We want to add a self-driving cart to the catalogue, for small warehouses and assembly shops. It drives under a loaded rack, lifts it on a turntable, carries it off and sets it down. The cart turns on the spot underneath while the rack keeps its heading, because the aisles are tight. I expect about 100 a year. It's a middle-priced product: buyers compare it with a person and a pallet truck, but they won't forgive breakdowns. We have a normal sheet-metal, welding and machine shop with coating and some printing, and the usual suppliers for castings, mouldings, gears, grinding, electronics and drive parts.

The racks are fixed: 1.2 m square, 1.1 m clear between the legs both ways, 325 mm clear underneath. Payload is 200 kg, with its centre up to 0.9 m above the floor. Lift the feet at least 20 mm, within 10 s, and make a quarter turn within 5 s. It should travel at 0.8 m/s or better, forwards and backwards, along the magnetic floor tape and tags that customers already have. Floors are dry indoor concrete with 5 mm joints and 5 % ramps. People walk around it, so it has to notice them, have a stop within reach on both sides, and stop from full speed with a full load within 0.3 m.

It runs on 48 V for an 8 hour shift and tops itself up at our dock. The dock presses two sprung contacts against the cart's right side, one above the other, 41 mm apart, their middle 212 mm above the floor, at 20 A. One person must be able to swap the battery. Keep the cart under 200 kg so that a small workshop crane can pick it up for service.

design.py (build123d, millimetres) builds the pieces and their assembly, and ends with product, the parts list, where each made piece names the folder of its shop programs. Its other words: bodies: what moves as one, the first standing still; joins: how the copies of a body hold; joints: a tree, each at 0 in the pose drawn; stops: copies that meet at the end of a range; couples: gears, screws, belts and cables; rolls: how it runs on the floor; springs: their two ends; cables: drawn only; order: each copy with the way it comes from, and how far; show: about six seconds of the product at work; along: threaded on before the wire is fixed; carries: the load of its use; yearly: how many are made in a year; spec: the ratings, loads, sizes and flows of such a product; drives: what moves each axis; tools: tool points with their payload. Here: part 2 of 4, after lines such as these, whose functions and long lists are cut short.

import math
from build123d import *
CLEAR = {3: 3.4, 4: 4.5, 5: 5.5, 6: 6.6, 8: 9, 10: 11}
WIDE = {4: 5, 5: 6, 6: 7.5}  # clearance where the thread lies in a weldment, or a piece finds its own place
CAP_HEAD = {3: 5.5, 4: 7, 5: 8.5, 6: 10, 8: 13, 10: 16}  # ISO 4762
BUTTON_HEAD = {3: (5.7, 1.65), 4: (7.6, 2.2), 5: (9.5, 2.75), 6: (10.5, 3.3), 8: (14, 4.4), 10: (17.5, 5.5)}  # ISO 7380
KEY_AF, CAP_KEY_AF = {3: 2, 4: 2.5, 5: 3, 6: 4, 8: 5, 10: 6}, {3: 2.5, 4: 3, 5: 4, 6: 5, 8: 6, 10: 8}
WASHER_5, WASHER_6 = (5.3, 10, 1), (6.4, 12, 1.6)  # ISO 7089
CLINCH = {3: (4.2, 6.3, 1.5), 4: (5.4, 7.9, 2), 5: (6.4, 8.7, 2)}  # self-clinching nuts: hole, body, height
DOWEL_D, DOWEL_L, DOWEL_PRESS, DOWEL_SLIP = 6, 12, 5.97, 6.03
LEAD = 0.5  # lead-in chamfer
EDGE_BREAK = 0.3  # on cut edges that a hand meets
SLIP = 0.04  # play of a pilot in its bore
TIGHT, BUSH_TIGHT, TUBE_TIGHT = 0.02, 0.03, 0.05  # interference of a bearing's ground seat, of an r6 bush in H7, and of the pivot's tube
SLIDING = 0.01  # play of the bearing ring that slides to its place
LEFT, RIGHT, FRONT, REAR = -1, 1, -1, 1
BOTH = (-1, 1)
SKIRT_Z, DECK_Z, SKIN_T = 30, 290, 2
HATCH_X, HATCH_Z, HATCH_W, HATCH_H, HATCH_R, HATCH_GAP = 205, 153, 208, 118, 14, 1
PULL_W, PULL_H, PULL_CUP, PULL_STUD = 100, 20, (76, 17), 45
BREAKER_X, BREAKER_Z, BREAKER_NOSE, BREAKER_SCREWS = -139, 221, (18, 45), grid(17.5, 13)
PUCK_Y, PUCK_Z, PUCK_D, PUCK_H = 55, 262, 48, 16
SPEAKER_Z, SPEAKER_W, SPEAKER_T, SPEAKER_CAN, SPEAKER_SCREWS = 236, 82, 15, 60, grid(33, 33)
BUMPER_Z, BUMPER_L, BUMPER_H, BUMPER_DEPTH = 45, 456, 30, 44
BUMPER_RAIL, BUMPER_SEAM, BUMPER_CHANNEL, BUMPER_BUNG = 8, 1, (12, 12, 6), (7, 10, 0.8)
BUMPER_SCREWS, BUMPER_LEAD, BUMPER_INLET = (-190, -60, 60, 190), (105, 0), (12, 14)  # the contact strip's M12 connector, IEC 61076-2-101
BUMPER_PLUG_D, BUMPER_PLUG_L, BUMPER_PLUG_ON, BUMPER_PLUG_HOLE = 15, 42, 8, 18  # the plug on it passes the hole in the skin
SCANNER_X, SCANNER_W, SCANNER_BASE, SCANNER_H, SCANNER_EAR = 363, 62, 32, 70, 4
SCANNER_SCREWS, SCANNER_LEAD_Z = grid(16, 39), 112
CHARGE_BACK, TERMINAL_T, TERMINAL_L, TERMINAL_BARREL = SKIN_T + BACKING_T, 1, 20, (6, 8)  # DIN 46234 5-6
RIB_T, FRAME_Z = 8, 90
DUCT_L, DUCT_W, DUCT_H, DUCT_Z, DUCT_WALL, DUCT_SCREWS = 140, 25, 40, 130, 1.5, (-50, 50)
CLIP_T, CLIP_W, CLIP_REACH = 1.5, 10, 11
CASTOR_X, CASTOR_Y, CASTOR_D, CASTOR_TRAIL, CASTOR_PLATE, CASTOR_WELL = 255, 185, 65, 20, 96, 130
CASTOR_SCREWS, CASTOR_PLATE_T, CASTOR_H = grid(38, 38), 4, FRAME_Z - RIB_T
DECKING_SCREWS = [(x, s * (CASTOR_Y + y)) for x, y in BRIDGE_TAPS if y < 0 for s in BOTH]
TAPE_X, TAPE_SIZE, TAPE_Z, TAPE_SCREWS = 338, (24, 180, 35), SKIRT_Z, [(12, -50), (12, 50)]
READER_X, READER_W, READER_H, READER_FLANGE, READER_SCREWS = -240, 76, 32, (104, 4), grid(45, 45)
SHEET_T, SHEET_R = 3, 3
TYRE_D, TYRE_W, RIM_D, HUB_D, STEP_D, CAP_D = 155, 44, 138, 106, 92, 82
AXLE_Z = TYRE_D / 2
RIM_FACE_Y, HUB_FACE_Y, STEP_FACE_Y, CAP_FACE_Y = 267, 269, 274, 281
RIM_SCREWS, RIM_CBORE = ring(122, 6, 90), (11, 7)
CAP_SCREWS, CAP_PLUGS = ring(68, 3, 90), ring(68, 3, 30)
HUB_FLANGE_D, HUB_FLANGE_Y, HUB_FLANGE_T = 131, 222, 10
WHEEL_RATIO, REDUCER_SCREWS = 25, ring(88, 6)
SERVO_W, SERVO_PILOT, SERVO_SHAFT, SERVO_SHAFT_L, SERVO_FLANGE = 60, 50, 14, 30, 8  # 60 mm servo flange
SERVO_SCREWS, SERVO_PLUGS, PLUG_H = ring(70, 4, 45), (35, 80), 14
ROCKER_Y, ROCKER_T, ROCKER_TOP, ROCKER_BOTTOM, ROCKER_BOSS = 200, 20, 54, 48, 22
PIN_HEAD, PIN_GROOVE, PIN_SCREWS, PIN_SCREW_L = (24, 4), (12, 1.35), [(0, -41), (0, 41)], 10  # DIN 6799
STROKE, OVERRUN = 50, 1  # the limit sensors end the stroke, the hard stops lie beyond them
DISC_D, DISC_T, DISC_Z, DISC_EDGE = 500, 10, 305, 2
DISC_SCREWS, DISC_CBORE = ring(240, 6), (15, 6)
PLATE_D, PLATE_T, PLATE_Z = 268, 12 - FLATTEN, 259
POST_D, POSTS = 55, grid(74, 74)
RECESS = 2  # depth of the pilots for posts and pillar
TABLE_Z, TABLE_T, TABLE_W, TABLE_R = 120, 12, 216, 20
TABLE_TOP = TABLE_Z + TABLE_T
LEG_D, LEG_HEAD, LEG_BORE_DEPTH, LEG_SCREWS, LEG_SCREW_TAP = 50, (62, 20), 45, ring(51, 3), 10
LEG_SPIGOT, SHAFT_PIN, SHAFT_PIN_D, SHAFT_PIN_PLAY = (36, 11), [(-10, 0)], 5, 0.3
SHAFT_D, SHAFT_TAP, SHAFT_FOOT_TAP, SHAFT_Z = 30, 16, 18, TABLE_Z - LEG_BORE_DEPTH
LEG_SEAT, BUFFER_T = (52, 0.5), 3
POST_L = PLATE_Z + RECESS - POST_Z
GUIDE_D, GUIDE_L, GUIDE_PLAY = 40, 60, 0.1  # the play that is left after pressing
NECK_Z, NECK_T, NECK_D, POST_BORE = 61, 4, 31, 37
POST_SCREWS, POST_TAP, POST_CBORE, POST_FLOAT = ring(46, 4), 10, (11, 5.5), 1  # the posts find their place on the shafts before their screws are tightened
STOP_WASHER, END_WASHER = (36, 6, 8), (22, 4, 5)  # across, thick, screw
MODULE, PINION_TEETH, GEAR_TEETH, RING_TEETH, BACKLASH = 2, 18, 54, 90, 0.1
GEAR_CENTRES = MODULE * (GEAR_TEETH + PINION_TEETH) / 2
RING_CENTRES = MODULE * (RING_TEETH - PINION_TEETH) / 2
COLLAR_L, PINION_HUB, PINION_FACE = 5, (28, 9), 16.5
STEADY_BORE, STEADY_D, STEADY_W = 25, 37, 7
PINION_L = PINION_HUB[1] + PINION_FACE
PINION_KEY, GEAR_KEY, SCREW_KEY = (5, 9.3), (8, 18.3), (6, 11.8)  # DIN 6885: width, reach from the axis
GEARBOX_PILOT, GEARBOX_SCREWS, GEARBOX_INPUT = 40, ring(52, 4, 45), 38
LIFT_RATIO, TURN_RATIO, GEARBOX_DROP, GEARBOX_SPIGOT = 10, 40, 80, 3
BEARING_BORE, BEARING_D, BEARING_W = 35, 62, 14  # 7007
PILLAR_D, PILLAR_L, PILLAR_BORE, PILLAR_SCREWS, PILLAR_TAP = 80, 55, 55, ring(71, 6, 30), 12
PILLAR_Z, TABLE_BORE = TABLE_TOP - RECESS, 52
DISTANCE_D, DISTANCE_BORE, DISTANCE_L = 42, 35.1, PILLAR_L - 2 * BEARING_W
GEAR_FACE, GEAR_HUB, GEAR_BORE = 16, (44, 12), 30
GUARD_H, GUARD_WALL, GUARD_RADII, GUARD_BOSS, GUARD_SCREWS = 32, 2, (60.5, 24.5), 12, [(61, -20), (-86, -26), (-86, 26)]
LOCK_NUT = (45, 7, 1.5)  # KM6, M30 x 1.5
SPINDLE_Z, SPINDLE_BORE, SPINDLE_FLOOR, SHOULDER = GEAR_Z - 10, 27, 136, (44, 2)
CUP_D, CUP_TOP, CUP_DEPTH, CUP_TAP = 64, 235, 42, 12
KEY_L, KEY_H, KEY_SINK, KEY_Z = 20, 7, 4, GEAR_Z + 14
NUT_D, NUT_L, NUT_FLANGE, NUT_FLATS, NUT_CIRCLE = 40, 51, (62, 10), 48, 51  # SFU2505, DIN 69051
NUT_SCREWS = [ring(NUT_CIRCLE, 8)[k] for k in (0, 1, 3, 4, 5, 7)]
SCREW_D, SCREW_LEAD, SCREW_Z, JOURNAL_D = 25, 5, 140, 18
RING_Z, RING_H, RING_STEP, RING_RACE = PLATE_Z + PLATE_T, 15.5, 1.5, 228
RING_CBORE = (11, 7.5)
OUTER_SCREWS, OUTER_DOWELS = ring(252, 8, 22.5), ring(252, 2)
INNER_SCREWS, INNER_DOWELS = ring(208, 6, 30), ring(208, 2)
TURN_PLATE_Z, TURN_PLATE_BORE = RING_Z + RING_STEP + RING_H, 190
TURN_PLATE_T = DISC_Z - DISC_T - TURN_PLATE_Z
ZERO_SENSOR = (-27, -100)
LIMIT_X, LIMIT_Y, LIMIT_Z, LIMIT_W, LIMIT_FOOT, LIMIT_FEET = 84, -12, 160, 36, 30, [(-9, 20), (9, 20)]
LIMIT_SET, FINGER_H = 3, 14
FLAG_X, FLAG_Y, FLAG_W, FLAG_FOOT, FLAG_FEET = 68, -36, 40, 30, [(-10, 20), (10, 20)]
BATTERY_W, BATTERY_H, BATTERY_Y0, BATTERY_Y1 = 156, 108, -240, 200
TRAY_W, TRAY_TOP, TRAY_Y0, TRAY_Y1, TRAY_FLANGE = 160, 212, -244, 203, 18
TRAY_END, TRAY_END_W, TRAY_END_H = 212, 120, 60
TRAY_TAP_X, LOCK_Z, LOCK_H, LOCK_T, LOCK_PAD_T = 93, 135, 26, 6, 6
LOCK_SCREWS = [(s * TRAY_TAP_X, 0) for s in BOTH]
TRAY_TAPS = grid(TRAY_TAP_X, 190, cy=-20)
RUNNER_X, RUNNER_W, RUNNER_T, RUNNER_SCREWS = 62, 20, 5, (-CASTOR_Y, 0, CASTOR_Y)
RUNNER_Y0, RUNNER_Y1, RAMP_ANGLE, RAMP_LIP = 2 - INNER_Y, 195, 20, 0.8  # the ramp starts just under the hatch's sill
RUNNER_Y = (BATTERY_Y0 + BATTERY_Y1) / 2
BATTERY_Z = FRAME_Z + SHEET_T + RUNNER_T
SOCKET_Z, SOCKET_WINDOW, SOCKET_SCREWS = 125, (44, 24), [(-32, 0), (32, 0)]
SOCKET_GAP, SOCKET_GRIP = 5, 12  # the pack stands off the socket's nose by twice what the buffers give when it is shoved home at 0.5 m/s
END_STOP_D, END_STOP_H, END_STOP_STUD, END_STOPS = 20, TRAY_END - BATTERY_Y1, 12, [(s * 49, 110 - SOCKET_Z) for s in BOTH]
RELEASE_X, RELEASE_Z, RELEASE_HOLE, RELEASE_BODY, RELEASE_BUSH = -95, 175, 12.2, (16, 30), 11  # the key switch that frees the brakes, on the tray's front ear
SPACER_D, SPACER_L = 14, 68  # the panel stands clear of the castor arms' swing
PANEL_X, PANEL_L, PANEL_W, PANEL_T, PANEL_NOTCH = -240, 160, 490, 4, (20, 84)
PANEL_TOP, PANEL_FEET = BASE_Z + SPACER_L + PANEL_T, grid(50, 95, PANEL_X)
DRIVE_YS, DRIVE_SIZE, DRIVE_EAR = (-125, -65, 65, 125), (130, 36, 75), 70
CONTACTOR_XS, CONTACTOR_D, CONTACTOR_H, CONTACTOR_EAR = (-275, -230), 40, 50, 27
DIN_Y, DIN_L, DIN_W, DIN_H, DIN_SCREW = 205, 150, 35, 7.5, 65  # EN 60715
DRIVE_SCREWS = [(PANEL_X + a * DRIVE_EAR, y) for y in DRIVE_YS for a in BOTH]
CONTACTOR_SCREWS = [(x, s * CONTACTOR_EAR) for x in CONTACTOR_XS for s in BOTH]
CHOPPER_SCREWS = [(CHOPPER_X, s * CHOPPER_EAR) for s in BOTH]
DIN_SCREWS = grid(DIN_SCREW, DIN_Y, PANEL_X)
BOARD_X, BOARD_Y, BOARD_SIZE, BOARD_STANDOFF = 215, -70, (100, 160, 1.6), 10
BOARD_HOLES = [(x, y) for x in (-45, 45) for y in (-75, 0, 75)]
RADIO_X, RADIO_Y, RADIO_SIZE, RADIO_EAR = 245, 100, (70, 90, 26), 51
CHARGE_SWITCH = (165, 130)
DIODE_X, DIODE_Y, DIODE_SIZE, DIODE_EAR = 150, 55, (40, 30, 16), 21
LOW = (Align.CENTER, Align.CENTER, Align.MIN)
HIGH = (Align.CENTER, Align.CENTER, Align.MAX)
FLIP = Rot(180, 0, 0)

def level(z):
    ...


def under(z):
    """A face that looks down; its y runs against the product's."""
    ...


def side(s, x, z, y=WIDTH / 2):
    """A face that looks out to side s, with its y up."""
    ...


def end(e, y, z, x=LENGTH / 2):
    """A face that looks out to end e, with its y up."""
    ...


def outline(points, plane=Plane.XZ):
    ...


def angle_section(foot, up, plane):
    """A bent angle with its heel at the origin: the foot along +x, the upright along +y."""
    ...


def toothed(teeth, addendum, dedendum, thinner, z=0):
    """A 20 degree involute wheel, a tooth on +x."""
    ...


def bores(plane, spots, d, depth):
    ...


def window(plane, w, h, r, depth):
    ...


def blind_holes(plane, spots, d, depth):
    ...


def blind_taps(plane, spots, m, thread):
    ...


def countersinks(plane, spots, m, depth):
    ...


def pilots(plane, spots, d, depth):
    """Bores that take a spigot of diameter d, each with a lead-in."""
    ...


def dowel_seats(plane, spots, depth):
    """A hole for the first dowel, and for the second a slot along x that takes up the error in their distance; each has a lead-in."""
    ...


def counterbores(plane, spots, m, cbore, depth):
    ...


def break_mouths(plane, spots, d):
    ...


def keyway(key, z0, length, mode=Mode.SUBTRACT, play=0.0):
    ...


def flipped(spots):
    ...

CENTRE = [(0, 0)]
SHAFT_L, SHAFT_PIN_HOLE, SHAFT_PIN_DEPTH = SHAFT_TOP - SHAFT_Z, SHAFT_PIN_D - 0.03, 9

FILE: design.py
def make_guide_shaft():
    """A dowel in its foot keeps it from turning in the leg while its screws are tightened."""
    with BuildPart() as p:
        Cylinder(SHAFT_D / 2, SHAFT_L, align=LOW)
        chamfer(p.edges().filter_by(GeomType.CIRCLE), 1)
        blind_taps(level(SHAFT_L), CENTRE, 8, SHAFT_TAP)
        blind_taps(under(0), CENTRE, 10, SHAFT_FOOT_TAP)
        blind_holes(under(0), SHAFT_PIN, SHAFT_PIN_HOLE, SHAFT_PIN_DEPTH)
    return p.part


def at_posts(spots):
    return [(cx + x, cy + y) for cx, cy in POSTS for x, y in spots]


LIFT_PINION, TURN_PINION = (-GEAR_CENTRES, 0), (0, RING_CENTRES)
LIFT_GEARBOX_SCREWS = [(LIFT_PINION[0] + x, y) for x, y in GEARBOX_SCREWS]
TURN_GEARBOX_SCREWS = [(x, TURN_PINION[1] + y) for x, y in GEARBOX_SCREWS]
LIMIT_TAPS = [(LIMIT_X + x, LIMIT_Y + y) for x, y in LIMIT_FEET]
FLAG_TAPS = [(FLAG_X + x, FLAG_Y + y) for x, y in FLAG_FEET]


def make_lift_base():
    top = level(TABLE_T)
    with BuildPart() as p:
        with BuildSketch():
            RectangleRounded(TABLE_W, TABLE_W, TABLE_R)
        extrude(amount=TABLE_T)
        bores(top, CENTRE, TABLE_BORE, TABLE_T)
        pilots(top, CENTRE, PILLAR_D, RECESS)
        bores(top, POSTS, LEG_SPIGOT[0] + SLIP, TABLE_T)
        pilots(top, [LIFT_PINION], GEARBOX_PILOT, TABLE_T)
        countersinks(top, at_posts(LEG_SCREWS), 5, TABLE_T)
        countersinks(under(0), flipped(PILLAR_SCREWS + LIFT_GEARBOX_SCREWS), 5, TABLE_T)
        bores(top, LIMIT_TAPS, 5, TABLE_T)
        bores(top, GUARD_SCREWS, 4, TABLE_T)
    return p.part


def guard_outline(inset, z):
    """Round the gear and the pinion, as a belt would lie."""
    large, small = (r - inset for r in GUARD_RADII)
    slant = math.asin((large - small) / GEAR_CENTRES)
    touch = lambda x, r, s: (x - r * math.sin(slant), s * r * math.cos(slant))
    with BuildSketch(level(z)) as s:
        with BuildLine():
            for x, r, way in ((0, large, 1), (-GEAR_CENTRES, small, -1)):
                ThreePointArc(touch(x, r, -1), (x + way * r, 0), touch(x, r, 1))
                Line(touch(0, large, way), touch(-GEAR_CENTRES, small, way))
        make_face()
    return s.sketch


def make_gear_guard():
    """It keeps fingers out of the lift's gears, and their grease in."""
    with BuildPart() as p:
        extrude(guard_outline(0, 0), amount=GUARD_H)
        with Locations(*GUARD_SCREWS):
            Cylinder(GUARD_BOSS / 2, GUARD_H, align=LOW)
        extrude(guard_outline(GUARD_WALL, GUARD_WALL), amount=GUARD_H, mode=Mode.SUBTRACT)
        bores(level(GUARD_H), GUARD_SCREWS, CLEAR[4], GUARD_H)
    return p.part


# Each bearing has one pressed ring and one that slides, so no fitting force passes through its balls: lower first, then upper.
PILLAR_SEATS, SPINDLE_SEATS = (BEARING_D - TIGHT, BEARING_D + SLIDING), (BEARING_BORE - SLIDING, BEARING_BORE + TIGHT)


def make_pillar():
    (lower, upper), bore, out = (d / 2 for d in PILLAR_SEATS), PILLAR_BORE / 2, PILLAR_D / 2
    with BuildPart() as p:
        revolve(outline([(lower + LEAD, 0), (out - LEAD, 0), (out, LEAD), (out, PILLAR_L - LEAD), (out - LEAD, PILLAR_L), (upper + LEAD, PILLAR_L), (upper, PILLAR_L - LEAD),
                         (upper, PILLAR_L - BEARING_W), (bore, PILLAR_L - BEARING_W), (bore, BEARING_W), (lower, BEARING_W), (lower, LEAD)]), Axis.Z)
        blind_taps(under(0), flipped(PILLAR_SCREWS), 5, PILLAR_TAP)
    return p.part


def make_bearing_spacer():
    """As long as the pillar between its seats: the lock nut clamps it, and the matched pair has the preload that its maker ground in."""
    return make_tube(DISTANCE_BORE, DISTANCE_D, DISTANCE_L)


SPINDLE_L, SPINDLE_STEP, SPINDLE_SHOULDER = CUP_TOP - SPINDLE_Z, PILLAR_Z + 1 - SPINDLE_Z, PILLAR_Z + PILLAR_L - SPINDLE_Z
SPINDLE_RELIEF, SPINDLE_SEAT_R = (8.5, 11.5, 27.6), GEAR_BORE / 2 - 0.01
KEYSEAT_W = GEAR_KEY[0] - 0.03  # P9


def make_spindle():
    (r0, r1, relief_d), cup, (lower, upper), mouth = SPINDLE_RELIEF, SPINDLE_SHOULDER + SHOULDER[1], (d / 2 for d in SPINDLE_SEATS), (NUT_D + SLIP) / 2
    with BuildPart() as p:
        revolve(outline([(0, 0), (GEAR_BORE / 2 - 1.2, 0), (GEAR_BORE / 2, 1.2), (GEAR_BORE / 2, r0), (relief_d / 2, r0), (relief_d / 2, r1), (SPINDLE_SEAT_R, r1), (SPINDLE_SEAT_R, SPINDLE_STEP),
                         (lower - LEAD, SPINDLE_STEP), (lower, SPINDLE_STEP + LEAD), (lower, SPINDLE_SHOULDER - BEARING_W), (upper, SPINDLE_SHOULDER - BEARING_W),
                         (upper, SPINDLE_SHOULDER), (SHOULDER[0] / 2, SPINDLE_SHOULDER), (SHOULDER[0] / 2, cup), (CUP_D / 2, cup), (CUP_D / 2, SPINDLE_L),
                         (mouth + LEAD, SPINDLE_L), (mouth, SPINDLE_L - LEAD), (mouth, SPINDLE_L - CUP_DEPTH), (SPINDLE_BORE / 2, SPINDLE_L - CUP_DEPTH),
                         (SPINDLE_BORE / 2, SPINDLE_FLOOR - SPINDLE_Z), (0, SPINDLE_FLOOR - SPINDLE_Z)]), Axis.Z)
        blind_taps(level(SPINDLE_L), NUT_SCREWS, 6, CUP_TAP)
        with BuildSketch(end(REAR, 0, KEY_Z - SPINDLE_Z, GEAR_BORE / 2)):
            SlotOverall(KEY_L, KEYSEAT_W, rotation=90)
        extrude(amount=-KEY_SINK, mode=Mode.SUBTRACT)
    return p.part


def make_lift_gear():
    hub_d, hub_l = GEAR_HUB
    with BuildPart() as p:
        extrude(toothed(GEAR_TEETH, 1, 1.25, BACKLASH), amount=GEAR_FACE)
        Cylinder(hub_d / 2, GEAR_FACE + hub_l, align=LOW)
        bores(level(GEAR_FACE + hub_l), CENTRE, GEAR_BORE, GEAR_FACE + hub_l)
        chamfer([e for e in p.edges().filter_by(GeomType.CIRCLE) if e.is_closed and e.radius < hub_d / 2], LEAD)
        keyway(GEAR_KEY, 0, GEAR_FACE + hub_l)
    return p.part


PINION_SEAT_D = STEADY_BORE + TIGHT / 2


def make_pinion():
    (hub_d, hub_l), seat = PINION_HUB, PINION_SEAT_D / 2
    with BuildPart() as p:
        extrude(toothed(PINION_TEETH, 1, 1.25, BACKLASH, hub_l), amount=PINION_FACE)
        revolve(outline([(0, 0), (seat - LEAD, 0), (seat, LEAD), (seat, STEADY_W), (hub_d / 2, STEADY_W), (hub_d / 2, hub_l), (0, hub_l)]), Axis.Z)
        bores(level(PINION_L), CENTRE, SERVO_SHAFT, PINION_L)
        chamfer([e for e in p.edges().filter_by(GeomType.CIRCLE) if e.is_closed and e.radius < SERVO_SHAFT / 2 + 1], LEAD)
        keyway(PINION_KEY, 0, PINION_L)
    return p.part


def sunk_washer(d, t, m):
    with BuildPart() as p:
        Cylinder(d / 2, t, align=LOW)
        chamfer(p.edges().filter_by(GeomType.CIRCLE).sort_by(Axis.Z)[-1], LEAD)
        countersinks(level(t), CENTRE, m, t)
    return p.part


def make_stop_washer():
    return sunk_washer(*STOP_WASHER)


def make_end_washer():
    return sunk_washer(*END_WASHER)


def make_post():
    seat, out = GUIDE_D / 2, POST_D / 2
    with BuildPart() as p:
        revolve(outline([(seat + LEAD, 0), (out - LEAD, 0), (out, LEAD), (out, POST_L - LEAD), (out - LEAD, POST_L), (POST_BORE / 2 + LEAD, POST_L), (POST_BORE / 2, POST_L - LEAD),
                         (POST_BORE / 2, NECK_Z + NECK_T), (NECK_D / 2, NECK_Z + NECK_T), (NECK_D / 2, NECK_Z), (seat, NECK_Z), (seat, LEAD)]), Axis.Z)
        blind_taps(level(POST_L), POST_SCREWS, 5, POST_TAP)
    return p.part


def make_buffer():
    with BuildPart() as p:
        Cylinder(POST_D / 2, BUFFER_T, align=LOW)
        bores(level(BUFFER_T), CENTRE, SHAFT_D + 0.5, BUFFER_T)
    return p.part


def make_lift_plate():
    top = level(PLATE_T)
    with BuildPart() as p:
        Cylinder(PLATE_D / 2, PLATE_T, align=LOW)
        bores(under(0), POSTS, POST_D + POST_FLOAT, RECESS)
        pilots(under(0), CENTRE, JOURNAL_D, PLATE_T)
        keyway(SCREW_KEY, 0, PLATE_T)
        pilots(under(0), flipped([TURN_PINION]), GEARBOX_PILOT, GEARBOX_SPIGOT + LEAD)
        pilots(top, [TURN_PINION], STEADY_D + SLIDING - SLIP, PLATE_T)
        countersinks(top, TURN_GEARBOX_SCREWS, 5, PLATE_T)
        bores(top, at_posts(POST_SCREWS), WIDE[5], PLATE_T)
        bores(top, at_posts(POST_SCREWS), *POST_CBORE)
        bores(top, OUTER_SCREWS, 6, PLATE_T)
        dowel_seats(top, OUTER_DOWELS, PLATE_T)  # the slot lies square to the line of centres, so both dowels hold the pinion's mesh
        bores(top, FLAG_TAPS, 5, PLATE_T)
        bores(top, [ZERO_SENSOR], 8, PLATE_T)
    return p.part


def make_turn_plate():
    top = level(TURN_PLATE_T)
    with BuildPart() as p:
        Cylinder(PLATE_D / 2, TURN_PLATE_T, align=LOW)
        bores(top, CENTRE, TURN_PLATE_BORE, TURN_PLATE_T)
        countersinks(top, INNER_SCREWS, 6, TURN_PLATE_T)
        dowel_seats(under(0), INNER_DOWELS, TURN_PLATE_T)
        bores(top, DISC_SCREWS, 8, TURN_PLATE_T)
    return p.part


def make_disc():
    with BuildPart() as p:
        Cylinder(DISC_D / 2, DISC_T, align=LOW)
        fillet(p.edges().filter_by(GeomType.CIRCLE).sort_by(Axis.Z)[-1], DISC_EDGE)
        chamfer(p.edges().filter_by(GeomType.CIRCLE).sort_by(Axis.Z)[0], EDGE_BREAK)
        counterbores(level(DISC_T), DISC_SCREWS, 8, DISC_CBORE, DISC_T)
        break_mouths(level(DISC_T), DISC_SCREWS, DISC_CBORE[0])
    return p.part


LIMIT_HOLES = [(0, LIMIT_Z - TABLE_TOP + rise) for rise in (-FINGER_H / 2, STROKE + FINGER_H / 2)]  # the flag's edge reaches a sensor's axis at each end of the stroke


def make_limit_bracket():
    with BuildPart() as p:
        extrude(angle_section(LIMIT_FOOT, LIMIT_HOLES[1][1] + 16, Plane.YZ), amount=LIMIT_W / 2, both=True)
        bores(level(SHEET_T), LIMIT_FEET, CLEAR[5], SHEET_T)
        with BuildSketch(Plane.XZ):
            with Locations(*LIMIT_HOLES):
                SlotCenterToCenter(2 * LIMIT_SET, 12.4, rotation=90)
        extrude(amount=-SHEET_T, mode=Mode.SUBTRACT)
    return p.part


def make_limit_flag():
    """Built upside down: its foot is screwed under the lift plate."""
    reach, stem, root = PLATE_Z - LIMIT_Z + FINGER_H / 2, 12, 24
    with BuildPart() as p:
        extrude(angle_section(FLAG_FOOT, reach, Plane.YZ), amount=FLAG_W / 2, both=True)
        bores(level(SHEET_T), FLAG_FEET, CLEAR[5], SHEET_T)
        window(side(LEFT, -FLAG_W / 2, (reach - FINGER_H + root) / 2, 0), 2 * (FLAG_W - stem), reach - FINGER_H - root, 3, SHEET_T)
    return p.part


# ---------------------------------------------------------------- battery tray and panels
TRAY_H, TRAY_OUT = TRAY_TOP - FRAME_Z, TRAY_W / 2 + SHEET_T
TRAY_FEET = [(x - HATCH_X, y) for x, y in DECKING_SCREWS]
TRAY_WELLS = [(CASTOR_X - HATCH_X + CASTOR_SCREWS[0][0], y) for s in BOTH for _, dy in CASTOR_SCREWS[:2] if (y := s * CASTOR_Y + dy) < TRAY_Y1]  # over the tips of the castors' screws
RUNNER_TAPS = [(s * RUNNER_X, y) for s in BOTH for y in RUNNER_SCREWS]
RUNNER_HOLES = [(0, y - RUNNER_Y) for y in RUNNER_SCREWS]


def make_battery_tray():
    t, outer_r, leg = SHEET_T, SHEET_R + SHEET_T, TRAY_FLANGE + SHEET_T
    with BuildPart() as p:
        with BuildSketch(side(RIGHT, 0, 0, TRAY_Y0 + outer_r + 2)):
            with Locations((0, TRAY_H)):
                RectangleRounded(2 * TRAY_OUT, 2 * TRAY_H, outer_r)
                RectangleRounded(TRAY_W, 2 * (TRAY_H - t), SHEET_R, mode=Mode.SUBTRACT)
            Rectangle(2 * TRAY_OUT, TRAY_H - outer_r, align=(Align.CENTER, Align.MIN), mode=Mode.INTERSECT)
        extrude(amount=TRAY_Y1 - TRAY_Y0 - outer_r - 2)
        for s in BOTH:
            top = Plane(origin=(s * TRAY_W / 2, (TRAY_Y0 + outer_r + 2 + TRAY_Y1) / 2, TRAY_H), x_dir=(s, 0, 0), z_dir=(0, s, 0))
            extrude(angle_section(leg, outer_r + 2, top), amount=(TRAY_Y1 - TRAY_Y0 - outer_r - 2) / 2, both=True)
        for s, reach, z in ((FRONT, LOCK_H / 2 - RELEASE_X - TRAY_W / 2, RELEASE_Z), (REAR, leg, LOCK_Z)):  # the lock bar's ears; the front one runs on up for the key switch
            ear = Plane(origin=(s * TRAY_W / 2, TRAY_Y0, (LOCK_Z + z) / 2 - FRAME_Z), x_dir=(s, 0, 0), z_dir=(0, 0, s))
            extrude(angle_section(reach, outer_r + 4, ear), amount=(z - LOCK_Z + LOCK_H) / 2, both=True)
        back = Plane(origin=(0, TRAY_END + t, 0), x_dir=(0, -1, 0), z_dir=(-1, 0, 0))
        extrude(angle_section(TRAY_END + t - TRAY_Y1 + 2, TRAY_END_H, back), amount=TRAY_END_W / 2, both=True)
        with Locations((0, RUNNER_Y0)):  # the tongue that carries the runners out to the sill
            Box(2 * RUNNER_X + RUNNER_W, TRAY_Y1 - RUNNER_Y0, t, align=(Align.CENTER, Align.MIN, Align.MIN))
        socket = side(RIGHT, 0, SOCKET_Z - FRAME_Z, TRAY_END + t)
        window(socket, SOCKET_WINDOW[0] + 1, SOCKET_WINDOW[1] + 1, 2, t)
        bores(socket, SOCKET_SCREWS, 3, t)
        bores(socket, END_STOPS, CLEAR[6], t)
        bores(level(t), TRAY_FEET, WIDE[6], t)
        bores(level(t), TRAY_WELLS, 12, t)
        bores(level(t), RUNNER_TAPS, 3, t)
        bores(level(TRAY_H), TRAY_TAPS, 3, t)
        bores(side(LEFT, 0, LOCK_Z - FRAME_Z, -TRAY_Y0), LOCK_SCREWS, CLINCH[5][0], t)
        bores(side(LEFT, RELEASE_X, RELEASE_Z - FRAME_Z, -TRAY_Y0), CENTRE, RELEASE_HOLE, t)
    return p.part


RUNNER_ENDS, RAMP_L = (RUNNER_Y0 - RUNNER_Y, RUNNER_Y1 - RUNNER_Y), (RUNNER_T - RAMP_LIP) / math.tan(math.radians(RAMP_ANGLE))


def make_runner():
    """Its ramp takes the battery's nose up from the sill."""
    y0, y1 = RUNNER_ENDS
    with BuildPart() as p:
        extrude(outline([(y0, 0), (y1, 0), (y1, RUNNER_T), (y0 + RAMP_L, RUNNER_T), (y0, RAMP_LIP)], Plane.YZ), amount=RUNNER_W / 2, both=True)
        countersinks(level(RUNNER_T), RUNNER_HOLES, 3, RUNNER_T)
    return p.part


LID_W = 2 * (TRAY_OUT + TRAY_FLANGE)


def make_lock_bar():
    with BuildPart() as p:
        with BuildSketch():
            RectangleRounded(LID_W, LOCK_H, 4)
        extrude(amount=LOCK_T)
        bores(level(LOCK_T), LOCK_SCREWS, CLEAR[5], LOCK_T)
    return p.part


def make_lock_pad():
    """Drawn free: the bar squeezes it by a third, and it holds the battery home against its buffers."""
    with BuildPart() as p:
        with BuildSketch():
            RectangleRounded(BATTERY_W - 16, LOCK_H - 4, 3)
        extrude(amount=LOCK_PAD_T)
    return p.part

PANEL_TAPS = [(x - PANEL_X, y) for x, y in DRIVE_SCREWS + CONTACTOR_SCREWS + CHOPPER_SCREWS + DIN_SCREWS]


def make_power_panel():
    with BuildPart() as p:
        with BuildSketch():
            RectangleRounded(PANEL_L, PANEL_W, 6)
        extrude(amount=PANEL_T)
        window(Plane(origin=(-PANEL_L / 2, 0, PANEL_T)), 2 * PANEL_NOTCH[0], PANEL_NOTCH[1], 8, PANEL_T)  # the way up for the leads of bumper, scanner and floor sensors
        bores(level(PANEL_T), [(x - PANEL_X, y) for x, y in PANEL_FEET], CLEAR[6], PANEL_T)
        bores(level(PANEL_T), PANEL_TAPS, 4, PANEL_T)
    return p.part


def make_spacer():
    with BuildPart() as p:
        Cylinder(SPACER_D / 2, SPACER_L, align=LOW)
        bores(level(SPACER_L), CENTRE, CLEAR[6], SPACER_L)
    return p.part


STANDOFF_D = 4.2
STANDOFF_HOLES = [(BOARD_X - HATCH_X + x, BOARD_Y + y) for x, y in BOARD_HOLES]
LID_NUTS = [(x - HATCH_X, y + s * ear) for x, y, ear in ((RADIO_X, RADIO_Y, RADIO_EAR), (*CHARGE_SWITCH, CONTACTOR_EAR), (DIODE_X, DIODE_Y, DIODE_EAR)) for s in BOTH]


def make_control_panel():
    with BuildPart() as p:
        with BuildSketch():
            with Locations((0, RUNNER_Y)):
                RectangleRounded(LID_W, 410, 6)
        extrude(amount=SHEET_T)
        bores(level(SHEET_T), TRAY_TAPS, CLEAR[3], SHEET_T)
        bores(level(SHEET_T), STANDOFF_HOLES, STANDOFF_D, SHEET_T)
        bores(level(SHEET_T), LID_NUTS, CLINCH[4][0], SHEET_T)
    return p.part


def make_control_board():
    with BuildPart() as p:
        with BuildSketch():
            Rectangle(*BOARD_SIZE[:2])
        extrude(amount=BOARD_SIZE[2])
        bores(level(BOARD_SIZE[2]), BOARD_HOLES, 3.2, BOARD_SIZE[2])
    return p.part


# ---------------------------------------------------------------- bought: motors, reducers, bearings
def make_servo(length):
    """The flange is at z = 0, the plugs for power and for encoder look toward -x."""
    with BuildPart() as p:
        Box(SERVO_W, SERVO_W, length, align=HIGH)
        chamfer(p.edges().filter_by(Axis.Z), 3)
        with Locations(*[(math.copysign(SERVO_W / 2, x), math.copysign(SERVO_W / 2, y), -SERVO_FLANGE) for x, y in SERVO_SCREWS]):
            Box(21, 21, length, align=HIGH, mode=Mode.SUBTRACT)
        Cylinder(SERVO_PILOT / 2 - 0.01, 3, align=LOW)
        with Locations(*[(-SERVO_W / 2, 0, -z) for z in SERVO_PLUGS]):
            Box(2 * PLUG_H, 22, 16)
        bores(level(0), SERVO_SCREWS, CLEAR[5], SERVO_FLANGE)
        bores(level(3), CENTRE, SERVO_SHAFT + 0.1, length - 5)
        bores(level(-12), CENTRE, 31, 50)
    return p.part


def make_servo_rotor(length):
    with BuildPart() as p:
        revolve(outline([(0, 8.1 - length), (SERVO_SHAFT / 2, 8.1 - length), (SERVO_SHAFT / 2, -61.9), (15, -61.9), (15, -12.1), (SERVO_SHAFT / 2, -12.1), (SERVO_SHAFT / 2, SERVO_SHAFT_L), (0, SERVO_SHAFT_L)]), Axis.Z)
        keyway(PINION_KEY, 8, 20, Mode.ADD, 0.02)
    return p.part


ROCKER_FACE_Y = ROCKER_Y + ROCKER_T / 2
HUB_Z0 = HUB_FLANGE_Y - ROCKER_FACE_Y
HUB_Z1, CAP_Z = HUB_Z0 + HUB_FLANGE_T, CAP_FACE_Y - ROCKER_FACE_Y


def make_hub_carrier():
    with BuildPart() as p:
        revolve(outline([(15, -13.1), (12, -13.1), (12, -14), (SERVO_PILOT / 2 - 0.01, -14), (SERVO_PILOT / 2 - 0.01, 0), (52, 0), (52, HUB_Z0 - 1), (35, HUB_Z0 - 1), (35, 30), (38, 30), (38, 45), (14.05, 45), (14.05, 20.1), (15, 20.1)]), Axis.Z)
        bores(level(HUB_Z0 - 1), REDUCER_SCREWS, 8, HUB_Z0 - 1)
    return p.part


def make_hub_sun():
    with BuildPart() as p:
        revolve(outline([(0, 50), (14, 50), (14, 20), (14.9, 20), (14.9, -13), (0, -13)]), Axis.Z)
        bores(under(-13), CENTRE, SERVO_SHAFT, 24)
        keyway(PINION_KEY, -13, 24)
    return p.part


def make_hub():
    hub, step = HUB_FACE_Y - ROCKER_FACE_Y, STEP_FACE_Y - ROCKER_FACE_Y
    with BuildPart() as p:
        revolve(outline([(35.05, HUB_Z0), (HUB_FLANGE_D / 2, HUB_Z0), (HUB_FLANGE_D / 2, HUB_Z1), (HUB_D / 2, HUB_Z1), (HUB_D / 2, hub - 1), (HUB_D / 2 - 1, hub), (STEP_D / 2, hub), (STEP_D / 2, step - 1.5),
                         (STEP_D / 2 - 1.5, step), (CAP_D / 2, step), (CAP_D / 2, CAP_Z - 1), (CAP_D / 2 - 1, CAP_Z), (0, CAP_Z), (0, 50.1), (14.05, 50.1), (14.05, 45.1), (38.05, 45.1), (38.05, 29.9), (35.05, 29.9)]), Axis.Z)
        bores(level(HUB_Z1), RIM_SCREWS, 6, HUB_FLANGE_T)
        bores(level(CAP_Z), CAP_SCREWS, 9.5, 5.5)
        bores(level(CAP_Z), CAP_SCREWS, 5, 18)
        bores(level(CAP_Z), CAP_PLUGS, 4, 6)
    return p.part


def make_gearbox():
    """Right-angle planetary gearhead: the output face is at z = 0, the motor sits on +x below it."""
    motor = end(REAR, 0, -GEARBOX_DROP, GEARBOX_INPUT)
    with BuildPart() as p:
        Cylinder(SERVO_W / 2, GEARBOX_DROP, align=HIGH)
        Cylinder(GEARBOX_PILOT / 2, GEARBOX_SPIGOT, align=LOW)
        with Locations(motor):
            Box(SERVO_W, SERVO_W, GEARBOX_INPUT + SERVO_W / 2, align=HIGH)
        chamfer(p.edges().filter_by(Axis.X).filter_by(lambda e: e.length > SERVO_W), 2)
        bores(motor, CENTRE, SERVO_PILOT, 4)
        bores(motor, CENTRE, 24.1, SERVO_SHAFT_L + 1.1)
        bores(motor.offset(-6), CENTRE, 30, 6.2)
        bores(motor, SERVO_SCREWS, 5, 11)
        bores(level(0), GEARBOX_SCREWS, 5, 11)
        bores(level(GEARBOX_SPIGOT), CENTRE, 17.1, GEARBOX_DROP - 9)
        bores(level(-10), CENTRE, 30, 12)
        bores(level(19 - GEARBOX_DROP), CENTRE, 44.2, 8)
    return p.part


def make_gearbox_input():
    """The bevel pinion sits straight on the motor's shaft, without a clamp hub, which keeps the head short. Its teeth aren't drawn"""
    with BuildPart() as p:
        revolve(outline([(0, 0), (12, 0), (12, 1.1), (14.9, 1.1), (14.9, 7.1), (12, 7.1), (12, 20), (10, 26), (0, 26)]), Axis.Z)
        bores(under(0), CENTRE, SERVO_SHAFT, 26)
        keyway(PINION_KEY, 0, 26)
    return p.part


def make_gearbox_output():
    """Crown wheel, planet stages and output shaft are drawn as one"""
    crown = 12.5 - GEARBOX_DROP
    with BuildPart() as p:
        revolve(outline([(0, crown), (22, crown), (22, crown + 6), (8.5, crown + 6), (8.5, -21.9), (14.9, -21.9), (14.9, -10.1), (8.5, -10.1), (8.5, COLLAR_L), (SERVO_SHAFT / 2 - 0.005, COLLAR_L),
                         (SERVO_SHAFT / 2 - 0.005, SERVO_SHAFT_L), (0, SERVO_SHAFT_L)]), Axis.Z)
        keyway(PINION_KEY, 8, 20, Mode.ADD, 0.02)
        bores(level(SERVO_SHAFT_L), CENTRE, 5, 14)
    return p.part


def make_tube(bore, d, length):
    with BuildPart() as p:
        Cylinder(d / 2, length, align=LOW)
        bores(level(length), CENTRE, bore, length)
    return p.part


def make_guide_bush():
    with BuildPart() as p:
        add(make_tube(SHAFT_D + GUIDE_PLAY, GUIDE_D + BUSH_TIGHT, GUIDE_L))
        chamfer(p.edges().filter_by(GeomType.CIRCLE), 0.6)
    return p.part


def make_race(bore, d, w, outer):
    """A ball bearing's ring. The balls are drawn as a ridge on the inner one"""
    seat, way, ball, edge = (d if outer else bore) / 2, (bore + d) / 4 + (0.1 * outer - (d - bore) / 24), w / 4, w / 25
    with BuildPart() as p:
        revolve(outline([(seat, edge), (seat + edge * (1 - 2 * outer), 0), (way, 0), (way, w / 2 - ball), (way + ball, w / 2), (way, w / 2 + ball), (way, w), (seat + edge * (1 - 2 * outer), w), (seat, w - edge)]), Axis.Z)
    return p.part


def make_ball_nut():
    flange_d, flange_t = NUT_FLANGE
    with BuildPart() as p:
        Cylinder(flange_d / 2, flange_t, align=LOW)
        Box(flange_d, NUT_FLATS, flange_t, align=LOW, mode=Mode.INTERSECT)
        Cylinder(NUT_D / 2, NUT_L - flange_t, align=HIGH)
        bores(level(flange_t), CENTRE, SCREW_D + 0.1, NUT_L)
        bores(level(flange_t), NUT_SCREWS, CLEAR[6], flange_t)
    return p.part


def make_ball_screw():
    """Its shoulder is at z = 0."""
    with BuildPart() as p:
        Cylinder(SCREW_D / 2, PLATE_Z - SCREW_Z, align=HIGH)
        Cylinder(JOURNAL_D / 2, PLATE_T - 0.5, align=LOW)
        keyway(SCREW_KEY, 1, PLATE_T - 2, Mode.ADD, 0.02)
        bores(level(PLATE_T - 0.5), CENTRE, 8, 18)
    return p.part


def make_lock_nut():
    d, t, _ = LOCK_NUT
    with BuildPart() as p:
        add(make_tube(GEAR_BORE, d, t))
        with PolarLocations(d / 2, 4):
            Box(4, 5, t, align=LOW, mode=Mode.SUBTRACT)
    return p.part


def make_key():
    with BuildPart() as p:
        with BuildSketch():
            SlotOverall(KEY_L, GEAR_KEY[0], rotation=90)
        extrude(amount=KEY_H)
    return p.part


def make_outer_ring():
    race = RING_RACE / 2
    with BuildPart() as p:
        revolve(outline([(race + 0.05, 0), (PLATE_D / 2, 0), (PLATE_D / 2, RING_H), (race + 0.05, RING_H), (race + 0.05, 12.1), (race + 4.1, 8), (race + 0.05, 3.9)]), Axis.Z)
        counterbores(level(RING_H), OUTER_SCREWS, 6, RING_CBORE, RING_H)
        bores(under(0), OUTER_DOWELS, DOWEL_D, DOWEL_L / 2)
    return p.part


def make_inner_ring():
    race, top = RING_RACE / 2, RING_STEP + RING_H
    with BuildPart() as p:
        revolve(outline([(80, RING_STEP), (race, RING_STEP), (race, 4), (race + 4, 8), (race, 12), (race, top), (80, top)]), Axis.Z)
        extrude(toothed(RING_TEETH, 1.25, 0.8, -BACKLASH).rotate(Axis.Z, 90), amount=top, mode=Mode.SUBTRACT)
        bores(level(top), INNER_SCREWS, 6, 11)
        bores(level(top), INNER_DOWELS, DOWEL_D, DOWEL_L / 2)
        bores(under(RING_STEP), flipped([ZERO_SENSOR]), 10, 3)  # the zero mark
    return p.part


def make_castor_plate():
    with BuildPart() as p:
        with BuildSketch():
            RectangleRounded(CASTOR_PLATE, CASTOR_PLATE, 8)
        extrude(amount=-CASTOR_PLATE_T)
        Cylinder(34, 9, align=HIGH)
        bores(level(0), CASTOR_SCREWS, CLEAR[8], CASTOR_PLATE_T)
        bores(level(0), CENTRE, 16.1, 9)
        bores(level(0), CENTRE, 24, 4)
    return p.part


def make_castor_fork():
    axle = CASTOR_D / 2 - CASTOR_H
    with BuildPart() as p:
        revolve(outline([(0, -1), (11.5, -1), (11.5, -3.9), (8, -3.9), (8, -9.1), (34, -9.1), (34, -15), (0, -15)]), Axis.Z)
        extrude(outline([(-28, -14), (30, -14), (CASTOR_TRAIL + 12, axle - 10), (CASTOR_TRAIL - 12, axle - 10)]), amount=6, both=True)
        bores(side(LEFT, CASTOR_TRAIL, axle, 6), CENTRE, 12.1, 12)
    return p.part


def make_castor_wheels():
    r = CASTOR_D / 2
    half = [(6, 6.1), (10, 6.1), (10, 7), (r - 2, 7), (r, 9), (r, 25), (r - 2, 27), (r - 9, 27), (r - 11, 24), (0, 24)]
    with BuildPart() as p:
        revolve(outline(half + [(x, -z) for x, z in half[::-1]]), Axis.Z)
    return p.part


# ---------------------------------------------------------------- bought: controls, sensors, electrics
def make_push_button():
    with BuildPart() as p:
        revolve(outline([(0, 2), (6, 2), (6, 1.4), (9.5, 1.4), (9.5, 2), (11.5, 2), (12.5, 1), (12.5, 0), (11, 0), (11, -24), (9, -24), (9, -36), (0, -36)]), Axis.Z)
    return p.part


def make_stop_button():
    with BuildPart() as p:
        revolve(outline([(0, 27), (15, 27), (15, 26.4), (16, 26.4), (16, 27), (18, 27), (20, 25), (20, 15), (12, 13), (12, 10), (14.5, 10), (14.5, 0), (11, 0), (11, -20), (10, -20), (10, -40), (0, -40)]), Axis.Z)
    return p.part


def make_puck():
    r = PUCK_D / 2
    with BuildPart() as p:
        revolve(outline([(0, PUCK_H), (r - 11, PUCK_H), (r - 2, PUCK_H - 3), (r - 0.5, PUCK_H - 6), (r, 0), (6, 0), (6, -14), (0, -14)]), Axis.Z)
        bores(level(PUCK_H), [(0, 7 - r)], 4, 2.5)  # the pip near its rim
    return p.part


def make_flush_fitting(well):
    with BuildPart() as p:
        revolve(outline([(0, 1 - well), (6.5, 1 - well), (6.5, 1), (9, 1), (9, 0), (8, 0), (8, -26), (0, -26)]), Axis.Z)
    return p.part


def make_speaker():
    with BuildPart() as p:
        Box(SPEAKER_W, SPEAKER_W, SPEAKER_T, align=LOW)
        fillet(p.edges().filter_by(Axis.Z), 3)
        chamfer(p.edges().group_by(Axis.Z)[-1], 1.5)
        Cylinder(SPEAKER_CAN / 2, 28, align=HIGH)
        with BuildSketch(level(SPEAKER_T)):
            with GridLocations(1, 6.5, 1, 11):
                Rectangle(SPEAKER_W, 2.8)
            Circle(35, mode=Mode.INTERSECT)
        extrude(amount=-8, mode=Mode.SUBTRACT)
        bores(under(0), SPEAKER_SCREWS, 4, 8)
    return p.part


def make_breaker():
    """Its clips bear on the inside of the wall, at z = 0."""
    with BuildPart() as p:
        Box(BREAKER_NOSE[0], 82, 50, align=HIGH)
        Box(44, 36, 5, align=HIGH)
        Box(*BREAKER_NOSE, SKIN_T + 0.5, align=LOW)
        with Locations((0, -7, SKIN_T + 0.5)):
            Box(15, 18, 4, align=HIGH, mode=Mode.SUBTRACT)
        extrude(outline([(-10, -2), (-2, -2), (0, 9), (-4, 9)], Plane.YZ), amount=7, both=True)
        bores(level(0), BREAKER_SCREWS, 3, 5)
    return p.part


def make_bumper():
    """The rail stays on the skin. For changing, the rubber with its contact strip pulls out of it, and draws the plug out after it through rail and skin."""
    h, deep = BUMPER_H / 2, BUMPER_DEPTH
    with BuildPart() as p:
        with BuildSketch(Plane.YZ):
            with BuildLine():
                Polyline((h, 18), (h, 0), (-h, 0), (-h, 18))
                for s in BOTH:
                    TangentArc((s * h, 18), (s * 4, deep - 2), tangent=(0, 1))
                ThreePointArc((-4, deep - 2), (0, deep), (4, deep - 2))
            make_face()
        extrude(amount=BUMPER_L / 2, both=True)
        with BuildSketch(Plane.YZ):
            with Locations((0, 24)):
                Ellipse(9, 12)
        extrude(amount=BUMPER_L / 2 - 5, both=True, mode=Mode.SUBTRACT)
        with Locations(*[(0, s * h, BUMPER_RAIL) for s in BOTH]):  # the seam between rail and rubber
            Box(BUMPER_L, 2 * BUMPER_SEAM, BUMPER_SEAM, align=LOW, mode=Mode.SUBTRACT)
        with Locations(*[(s * (BUMPER_L - BUMPER_CHANNEL[0]) / 2, 0) for s in BOTH]):  # the open ends of the rail's channel
            Box(*BUMPER_CHANNEL, align=LOW, mode=Mode.SUBTRACT)
        with BuildSketch(*[end(e, 0, 24, BUMPER_L / 2) for e in BOTH]):  # the bungs that close the hollow
            Ellipse(*BUMPER_BUNG[:2])
        extrude(amount=-BUMPER_BUNG[2], mode=Mode.SUBTRACT)
        bores(under(0), [(y, 0) for y in BUMPER_SCREWS], 4, BUMPER_RAIL)
        with Locations(BUMPER_LEAD):
            Cylinder(BUMPER_INLET[0] / 2, BUMPER_INLET[1], align=HIGH)
    return p.part


def make_scanner():
    with BuildPart() as p:
        Box(SCANNER_W, SCANNER_W, SCANNER_BASE, align=LOW)
        chamfer(p.edges().filter_by(Axis.Z), 9)
        chamfer(p.edges().group_by(Axis.Z)[-1], 2)
        revolve(outline([(0, SCANNER_BASE), (26, SCANNER_BASE), (26, SCANNER_BASE + 3), (24, SCANNER_BASE + 3), (21, SCANNER_H - 4), (22, SCANNER_H - 4), (21, SCANNER_H), (0, SCANNER_H)]), Axis.Z)
        with BuildSketch():
            with Locations(*[(x, 0) for x, _ in SCANNER_SCREWS[::2]]):
                SlotOverall(2 * SCANNER_SCREWS[-1][1] + 10, 10, rotation=90)
        extrude(amount=SCANNER_EAR)
        bores(level(SCANNER_EAR), SCANNER_SCREWS, CLEAR[3], SCANNER_EAR)
        with Locations(*[(x, s * SCANNER_W / 2, 8) for x in range(-15, 20, 6) for s in BOTH]):
            Box(2.5, 3, 20, align=LOW, mode=Mode.SUBTRACT)
        with PolarLocations((SCANNER_W - 9) / math.sqrt(2), 4, 45), Locations((0, -3, 8), (0, 3, 8)):  # the ribs run on round the corners
            Box(3, 2.5, 20, align=LOW, mode=Mode.SUBTRACT)
        window(end(REAR, 0, 15, SCANNER_W / 2), 34, 22, 2, 0.6)  # the display, with its three lamps
        bores(end(REAR, 0, 15, SCANNER_W / 2), CENTRE, 7, 1.5)
        bores(end(REAR, 0, 8, SCANNER_W / 2), [(-7, 0), (7, 0)], 3, 1.5)
    return p.part


def make_pull():
    """Its sprung flap gives way to the fingers."""
    with BuildPart() as p:
        Box(PULL_W, PULL_H, 1.5, align=LOW)
        Box(*PULL_CUP, 10, align=HIGH)
        with Locations(*[(s * PULL_STUD, 0) for s in BOTH]):
            Cylinder(1.5, 7, align=HIGH)
        window(level(1.5), PULL_CUP[0] - 2, PULL_CUP[1] - 2, 1, 0.6)
    return p.part


def make_battery():
    """The origin is under the middle of its handle end."""
    length = BATTERY_Y1 - BATTERY_Y0
    with BuildPart() as p:
        Box(BATTERY_W, length, BATTERY_H, align=(Align.CENTER, Align.MIN, Align.MIN))
        fillet(p.edges().filter_by(Axis.Y), 4)
        with BuildSketch(level(72)):
            RectangleRounded(110, 52, 8)
            RectangleRounded(94, 38, 4, mode=Mode.SUBTRACT)
        extrude(amount=10)
        with Locations(side(RIGHT, 0, SOCKET_Z - BATTERY_Z, length)):
            Box(SOCKET_WINDOW[0] - 6, SOCKET_WINDOW[1] - 6, SOCKET_GAP + SOCKET_GRIP, align=LOW)
        chamfer(p.edges().group_by(Axis.Y)[-1], 3)
    return p.part


def make_socket():
    """Its flange bears on the outside of the tray's end, at z = 0. Neither its nose nor its floor stops the pack."""
    nose = TRAY_END + SHEET_T - BATTERY_Y1 - SOCKET_GAP
    with BuildPart() as p:
        Box(*SOCKET_WINDOW, nose, align=HIGH)
        Box(76, 30, 3, align=LOW)
        Box(*SOCKET_WINDOW, 12, align=LOW)
        with Locations((0, 0, -nose)):
            Box(SOCKET_WINDOW[0] - 5.8, SOCKET_WINDOW[1] - 5.8, SOCKET_GRIP + SOCKET_GAP, align=LOW, mode=Mode.SUBTRACT)
        bores(level(3), SOCKET_SCREWS, CLEAR[3], 3)
    return p.part


def make_battery_buffer():
    """Its steel back bears on the inside of the tray's end, at z = 0."""
    with BuildPart() as p:
        Cylinder(END_STOP_D / 2, END_STOP_H, align=HIGH)
        fillet(p.edges().filter_by(GeomType.CIRCLE).sort_by(Axis.Z)[0], 1)
        Cylinder(6 / 2, END_STOP_STUD, align=LOW)
    return p.part


def make_key_switch():
    """Its shoulder bears on the back of the tray's ear, at z = 0. The key is out."""
    body_d, body_l = RELEASE_BODY
    with BuildPart() as p:
        Cylinder(body_d / 2, body_l, align=HIGH)
        Cylinder(12 / 2, RELEASE_BUSH, align=LOW)
        window(level(RELEASE_BUSH), 1.6, 6, 0.5, 15)
    return p.part


DRIVE_PLUGS = {"power": -52, "motor": -26, "encoder": 0, "safety": 26, "bus": 52}
DRIVE_PLUG_H = 8


def make_drive():
    with BuildPart() as p:
        Box(*DRIVE_SIZE, align=LOW)
        Box(2 * DRIVE_EAR + 10, DRIVE_SIZE[1], 3, align=LOW)
        with Locations(*[(x, 0, DRIVE_SIZE[2]) for x in DRIVE_PLUGS.values()]):
            Box(22, 16, DRIVE_PLUG_H, align=LOW)
        with Locations(*[(x, -DRIVE_SIZE[1] / 2, 6) for x in range(-54, 60, 12)]):
            Box(7, 14, DRIVE_SIZE[2], align=LOW, mode=Mode.SUBTRACT)
        bores(level(3), [(s * DRIVE_EAR, 0) for s in BOTH], CLEAR[4], 3)
    return p.part


def make_contactor():
    with BuildPart() as p:
        Cylinder(CONTACTOR_D / 2, CONTACTOR_H - 8, align=LOW)
        with BuildSketch():
            SlotOverall(2 * CONTACTOR_EAR + 12, 20, rotation=90)
        extrude(amount=3)
        with Locations((0, -10), (0, 10)):
            Cylinder(5, CONTACTOR_H, align=LOW)
        bores(level(3), [(0, s * CONTACTOR_EAR) for s in BOTH], CLEAR[4], 3)
    return p.part


def make_din_rail():
    half = [(13.5, 0), (13.5, DIN_H - 1), (DIN_W / 2, DIN_H - 1), (DIN_W / 2, DIN_H), (12.5, DIN_H), (12.5, 1)]
    with BuildPart() as p:
        extrude(outline(half + [(-y, z) for y, z in half[::-1]], Plane.YZ), amount=DIN_L / 2, both=True)
        bores(level(1), [(s * DIN_SCREW, 0) for s in BOTH], CLEAR[4], 1)
    return p.part


def make_din_device(size):
    """It clips over the rail, whose top is at z = 0."""
    w, deep, h = size
    half = [(DIN_W / 2, 0), (DIN_W / 2, -1), (DIN_W / 2 - 0.6, -1), (DIN_W / 2 + 0.5, -4), (deep / 2, -4), (deep / 2, h - 14), (deep / 2 - 16, h - 14), (deep / 2 - 16, h)]
    with BuildPart() as p:
        extrude(outline(half + [(-y, z) for y, z in half[::-1]], Plane.YZ), amount=w / 2, both=True)
    return p.part


def make_module(size, ear):
    """A case with a screw ear at each end."""
    with BuildPart() as p:
        Box(*size, align=LOW)
        Box(0.6 * size[0], 2 * ear + 12, 3, align=LOW)
        bores(level(3), [(0, s * ear) for s in BOTH], CLEAR[4], 3)
    return p.part


def make_bumper_plug():
    """The mouth of its coupling nut is at z = 0."""
    with BuildPart() as p:
        Cylinder(BUMPER_PLUG_D / 2, BUMPER_PLUG_L / 2, align=HIGH)
        Cylinder(BUMPER_PLUG_D / 2 - 2, BUMPER_PLUG_L, align=HIGH)
        bores(level(0), CENTRE, BUMPER_INLET[0], BUMPER_PLUG_ON)
    return p.part


def make_terminal():
    """A ring lug; its barrel looks toward +x."""
    (hole, d, _), (barrel_d, barrel_l) = WASHER_5, TERMINAL_BARREL
    with BuildPart() as p:
        Cylinder(d / 2, TERMINAL_T, align=LOW)
        Box(TERMINAL_L - 1, 4, TERMINAL_T, align=(Align.MIN, Align.CENTER, Align.MIN))
        with Locations(end(REAR, 0, barrel_d / 2 + 0.2, TERMINAL_L)):
            Cylinder(barrel_d / 2, barrel_l, align=HIGH)
        bores(level(TERMINAL_T), CENTRE, hole, TERMINAL_T)
    return p.part


def make_tape_sensor():
    with BuildPart() as p:
        Box(*TAPE_SIZE, align=(Align.MIN, Align.CENTER, Align.MIN))
        bores(level(TAPE_SIZE[2]), TAPE_SCREWS, CLEAR[3], TAPE_SIZE[2])
    return p.part


def make_reader():
    """Its flange bears on the underside of the base plate, at z = 0."""
    across, t = READER_FLANGE
    with BuildPart() as p:
        with BuildSketch():
            RectangleRounded(READER_W, READER_W, 10)
        extrude(amount=READER_H)
        Box(across, across, t, align=HIGH)
        countersinks(under(-t), READER_SCREWS, 4, t)
    return p.part


def make_duct():
    """Its back is at z = 0."""
    with BuildPart() as p:
        Box(DUCT_L, DUCT_W, DUCT_H, align=LOW)  # without its snap-on lid
        with Locations((0, 0, DUCT_WALL)):
            Box(DUCT_L, DUCT_W - 2 * DUCT_WALL, DUCT_H, align=LOW, mode=Mode.SUBTRACT)
        with Locations((0, 0, 8)), GridLocations(10, 1, DUCT_L // 10 - 1, 1):
            Box(4, DUCT_W, DUCT_H, align=LOW, mode=Mode.SUBTRACT)
        bores(level(DUCT_WALL), [(x, 0) for x in DUCT_SCREWS], CLEAR[4], DUCT_WALL)
    return p.part


def make_p_clip(d):
    """Its screw is at the origin; the cable runs along y, on the side of +x."""
    with BuildPart() as p:
        with BuildSketch(Plane.XZ):
            with Locations((-CLIP_W / 2, 0)):
                Rectangle(CLIP_REACH + CLIP_W / 2, CLIP_T, align=Align.MIN)
            with Locations((CLIP_REACH, CLIP_T + d / 2)):
                Circle(d / 2 + CLIP_T)
                Circle(d / 2, mode=Mode.SUBTRACT)
        extrude(amount=CLIP_W / 2, both=True)
        bores(level(CLIP_T), CENTRE, CLEAR[4], CLIP_T)
    return p.part


def make_clinch_nut(m):
    hole, body, high = CLINCH[m]
    with BuildPart() as p:
        Cylinder(body / 2, high, align=LOW)
        Cylinder(hole / 2, 0.9, align=HIGH)
        bores(level(high), CENTRE, m, 2 * high)
    return p.part


def make_rod(d, length):
    with BuildPart() as p:
        Cylinder(d / 2, length, align=LOW)
        chamfer(p.edges().filter_by(GeomType.CIRCLE), d / 20)
    return p.part


def make_grommet():
    with BuildPart() as p:
        revolve(outline([(3, 1.5), (8, 1.5), (8, 0), (6, 0), (6, -SKIN_T), (6.6, -SKIN_T), (5.6, -SKIN_T - 2), (3, -SKIN_T - 2)]), Axis.Z)
    return p.part


def make_nut(m, across_flats, t):
    with BuildPart() as p:
        with BuildSketch():
            RegularPolygon(across_flats / 2, 6, major_radius=False)
            Circle(m / 2, mode=Mode.SUBTRACT)
        extrude(amount=t)
    return p.part


def make_e_clip():
    with BuildPart() as p:
        add(make_tube(PIN_GROOVE[0], 23, 1.3))
        Box(23, 10, 4, align=(Align.MIN, Align.CENTER, Align.CENTER), mode=Mode.SUBTRACT)
    return p.part


def make_set_screw():
    with BuildPart() as p:
        revolve(outline([(0, 0), (3, 0), (3, 0.6 - PIN_SCREW_L), (2.4, -PIN_SCREW_L), (0, -PIN_SCREW_L)]), Axis.Z)
        with BuildSketch():
            RegularPolygon(1.5, 6, major_radius=False)
        extrude(amount=-3.5, mode=Mode.SUBTRACT)
    return p.part


def make_screw(standard):
    """ISO 4762, 7380 or 10642, by its name in the list of pieces."""
    kind, size = standard.split(" M")
    m, length = map(int, size.split("x"))
    r = m / 2
    if kind == "ISO4762":
        out, top = CAP_HEAD[m] / 2, m
        head = [(r, 0), (out, 0), (out, 0.9 * m), (out - 0.1 * m, m)]
    elif kind == "ISO7380":
        out, top = BUTTON_HEAD[m][0] / 2, BUTTON_HEAD[m][1]
        head = [(r, 0), (out, 0), (out, 0.15 * top), (0.8 * out, 0.6 * top), (0.45 * out, top)]
    else:
        out, top = 1.12 * m, 0
        head = [(r, r - out), (out, 0)]
    with BuildPart() as p:
        revolve(outline([(0, -length), (r - 0.4, -length), (r, 0.4 - length), *head, (0, top)]), Axis.Z)
        with BuildSketch(level(top)):
            RegularPolygon((CAP_KEY_AF if kind == "ISO4762" else KEY_AF)[m] / 2, 6, major_radius=False)
        extrude(amount=-0.35 * m, mode=Mode.SUBTRACT)
    return p.part


# Every screw in metal goes in with medium-strength threadlocker
SCREWS = {
    "Castor screw": "ISO4762 M8x12", "Reader screw": "ISO10642 M4x12", "Tape bracket screw": "ISO4762 M5x12", "Tape sensor screw": "ISO4762 M3x40",
    "Reducer screw": "ISO4762 M8x30", "Motor screw": "ISO4762 M5x16", "Rim screw": "ISO4762 M6x35",
    "Hub cap screw": "ISO4762 M5x10",  # these come fitted in the reducer, whose cap is drawn as one with its hub
    "Clevis screw": "ISO10642 M8x20", "Spring bolt": "ISO4762 M10x120", "Leg bolt": "ISO10642 M10x60", "Lift screw": "ISO10642 M5x20",
    "Post screw": "ISO4762 M5x12", "Pinion screw": "ISO10642 M5x16", "Washer screw": "ISO10642 M8x20", "Ball nut screw": "ISO4762 M6x20",
    "Ring screw": "ISO4762 M6x16", "Turn plate screw": "ISO10642 M6x16", "Disc screw": "ISO7380 M8x12", "Limit screw": "ISO4762 M5x12",
    "Tray screw": "ISO7380 M6x10", "Runner screw": "ISO10642 M3x8", "Lock screw": "ISO4762 M5x12", "Panel screw": "ISO4762 M6x80",
    "Device screw": "ISO7380 M4x8", "Board screw": "ISO7380 M3x6", "Skin screw": "ISO10642 M6x16", "Deck screw": "ISO7380 M4x8",
    "Fitting screw": "ISO7380 M4x8", "Scanner screw": "ISO4762 M3x8", "Breaker screw": "ISO7380 M3x6", "Strip screw": "ISO10642 M5x30",
    "Charge plate screw": "ISO7380 M6x20", "Guard screw": "ISO4762 M4x40", "Lid screw": "ISO7380 M3x6", "Socket screw": "ISO7380 M3x6",
    "Clip screw": "ISO7380 M4x8", "Arm screw": "ISO4762 M8x25",
}


# ---------------------------------------------------------------- places
def on(plane, spots=CENTRE, turn=0):
    base = plane if isinstance(plane, Location) else Location(plane)
    return [base * Location((x, y, 0), turn) for x, y in spots]


def spread(planes, spots=CENTRE, z=0, flip=False):
    return [p * Pos(0, 0, z) * (FLIP if flip else Pos()) for plane in planes for p in on(plane, spots)]


def axle(s, y):
    return Location(side(s, 0, AXLE_Z, y))


WHEEL_MOTORS = [axle(s, ROCKER_Y - ROCKER_T / 2) * Rot(0, 0, 90 + 90 * s) for s in BOTH]
WHEEL_REDUCERS = [axle(s, ROCKER_FACE_Y) for s in BOTH]
LIFT_GEARBOX = Pos(*LIFT_PINION, TABLE_TOP) * Rot(0, 180, 0)
TURN_GEARBOX = Pos(*TURN_PINION, PLATE_Z) * Rot(0, 0, 90)
LIFT_OUTPUT = LIFT_GEARBOX * Rot(0, 0, 180 / PINION_TEETH)
LIFT_MOTOR = Location(end(REAR, 0, TABLE_TOP + GEARBOX_DROP, LIFT_PINION[0] - GEARBOX_INPUT))
TURN_MOTOR = Location(side(LEFT, 0, PLATE_Z - GEARBOX_DROP, -TURN_PINION[1] - GEARBOX_INPUT))
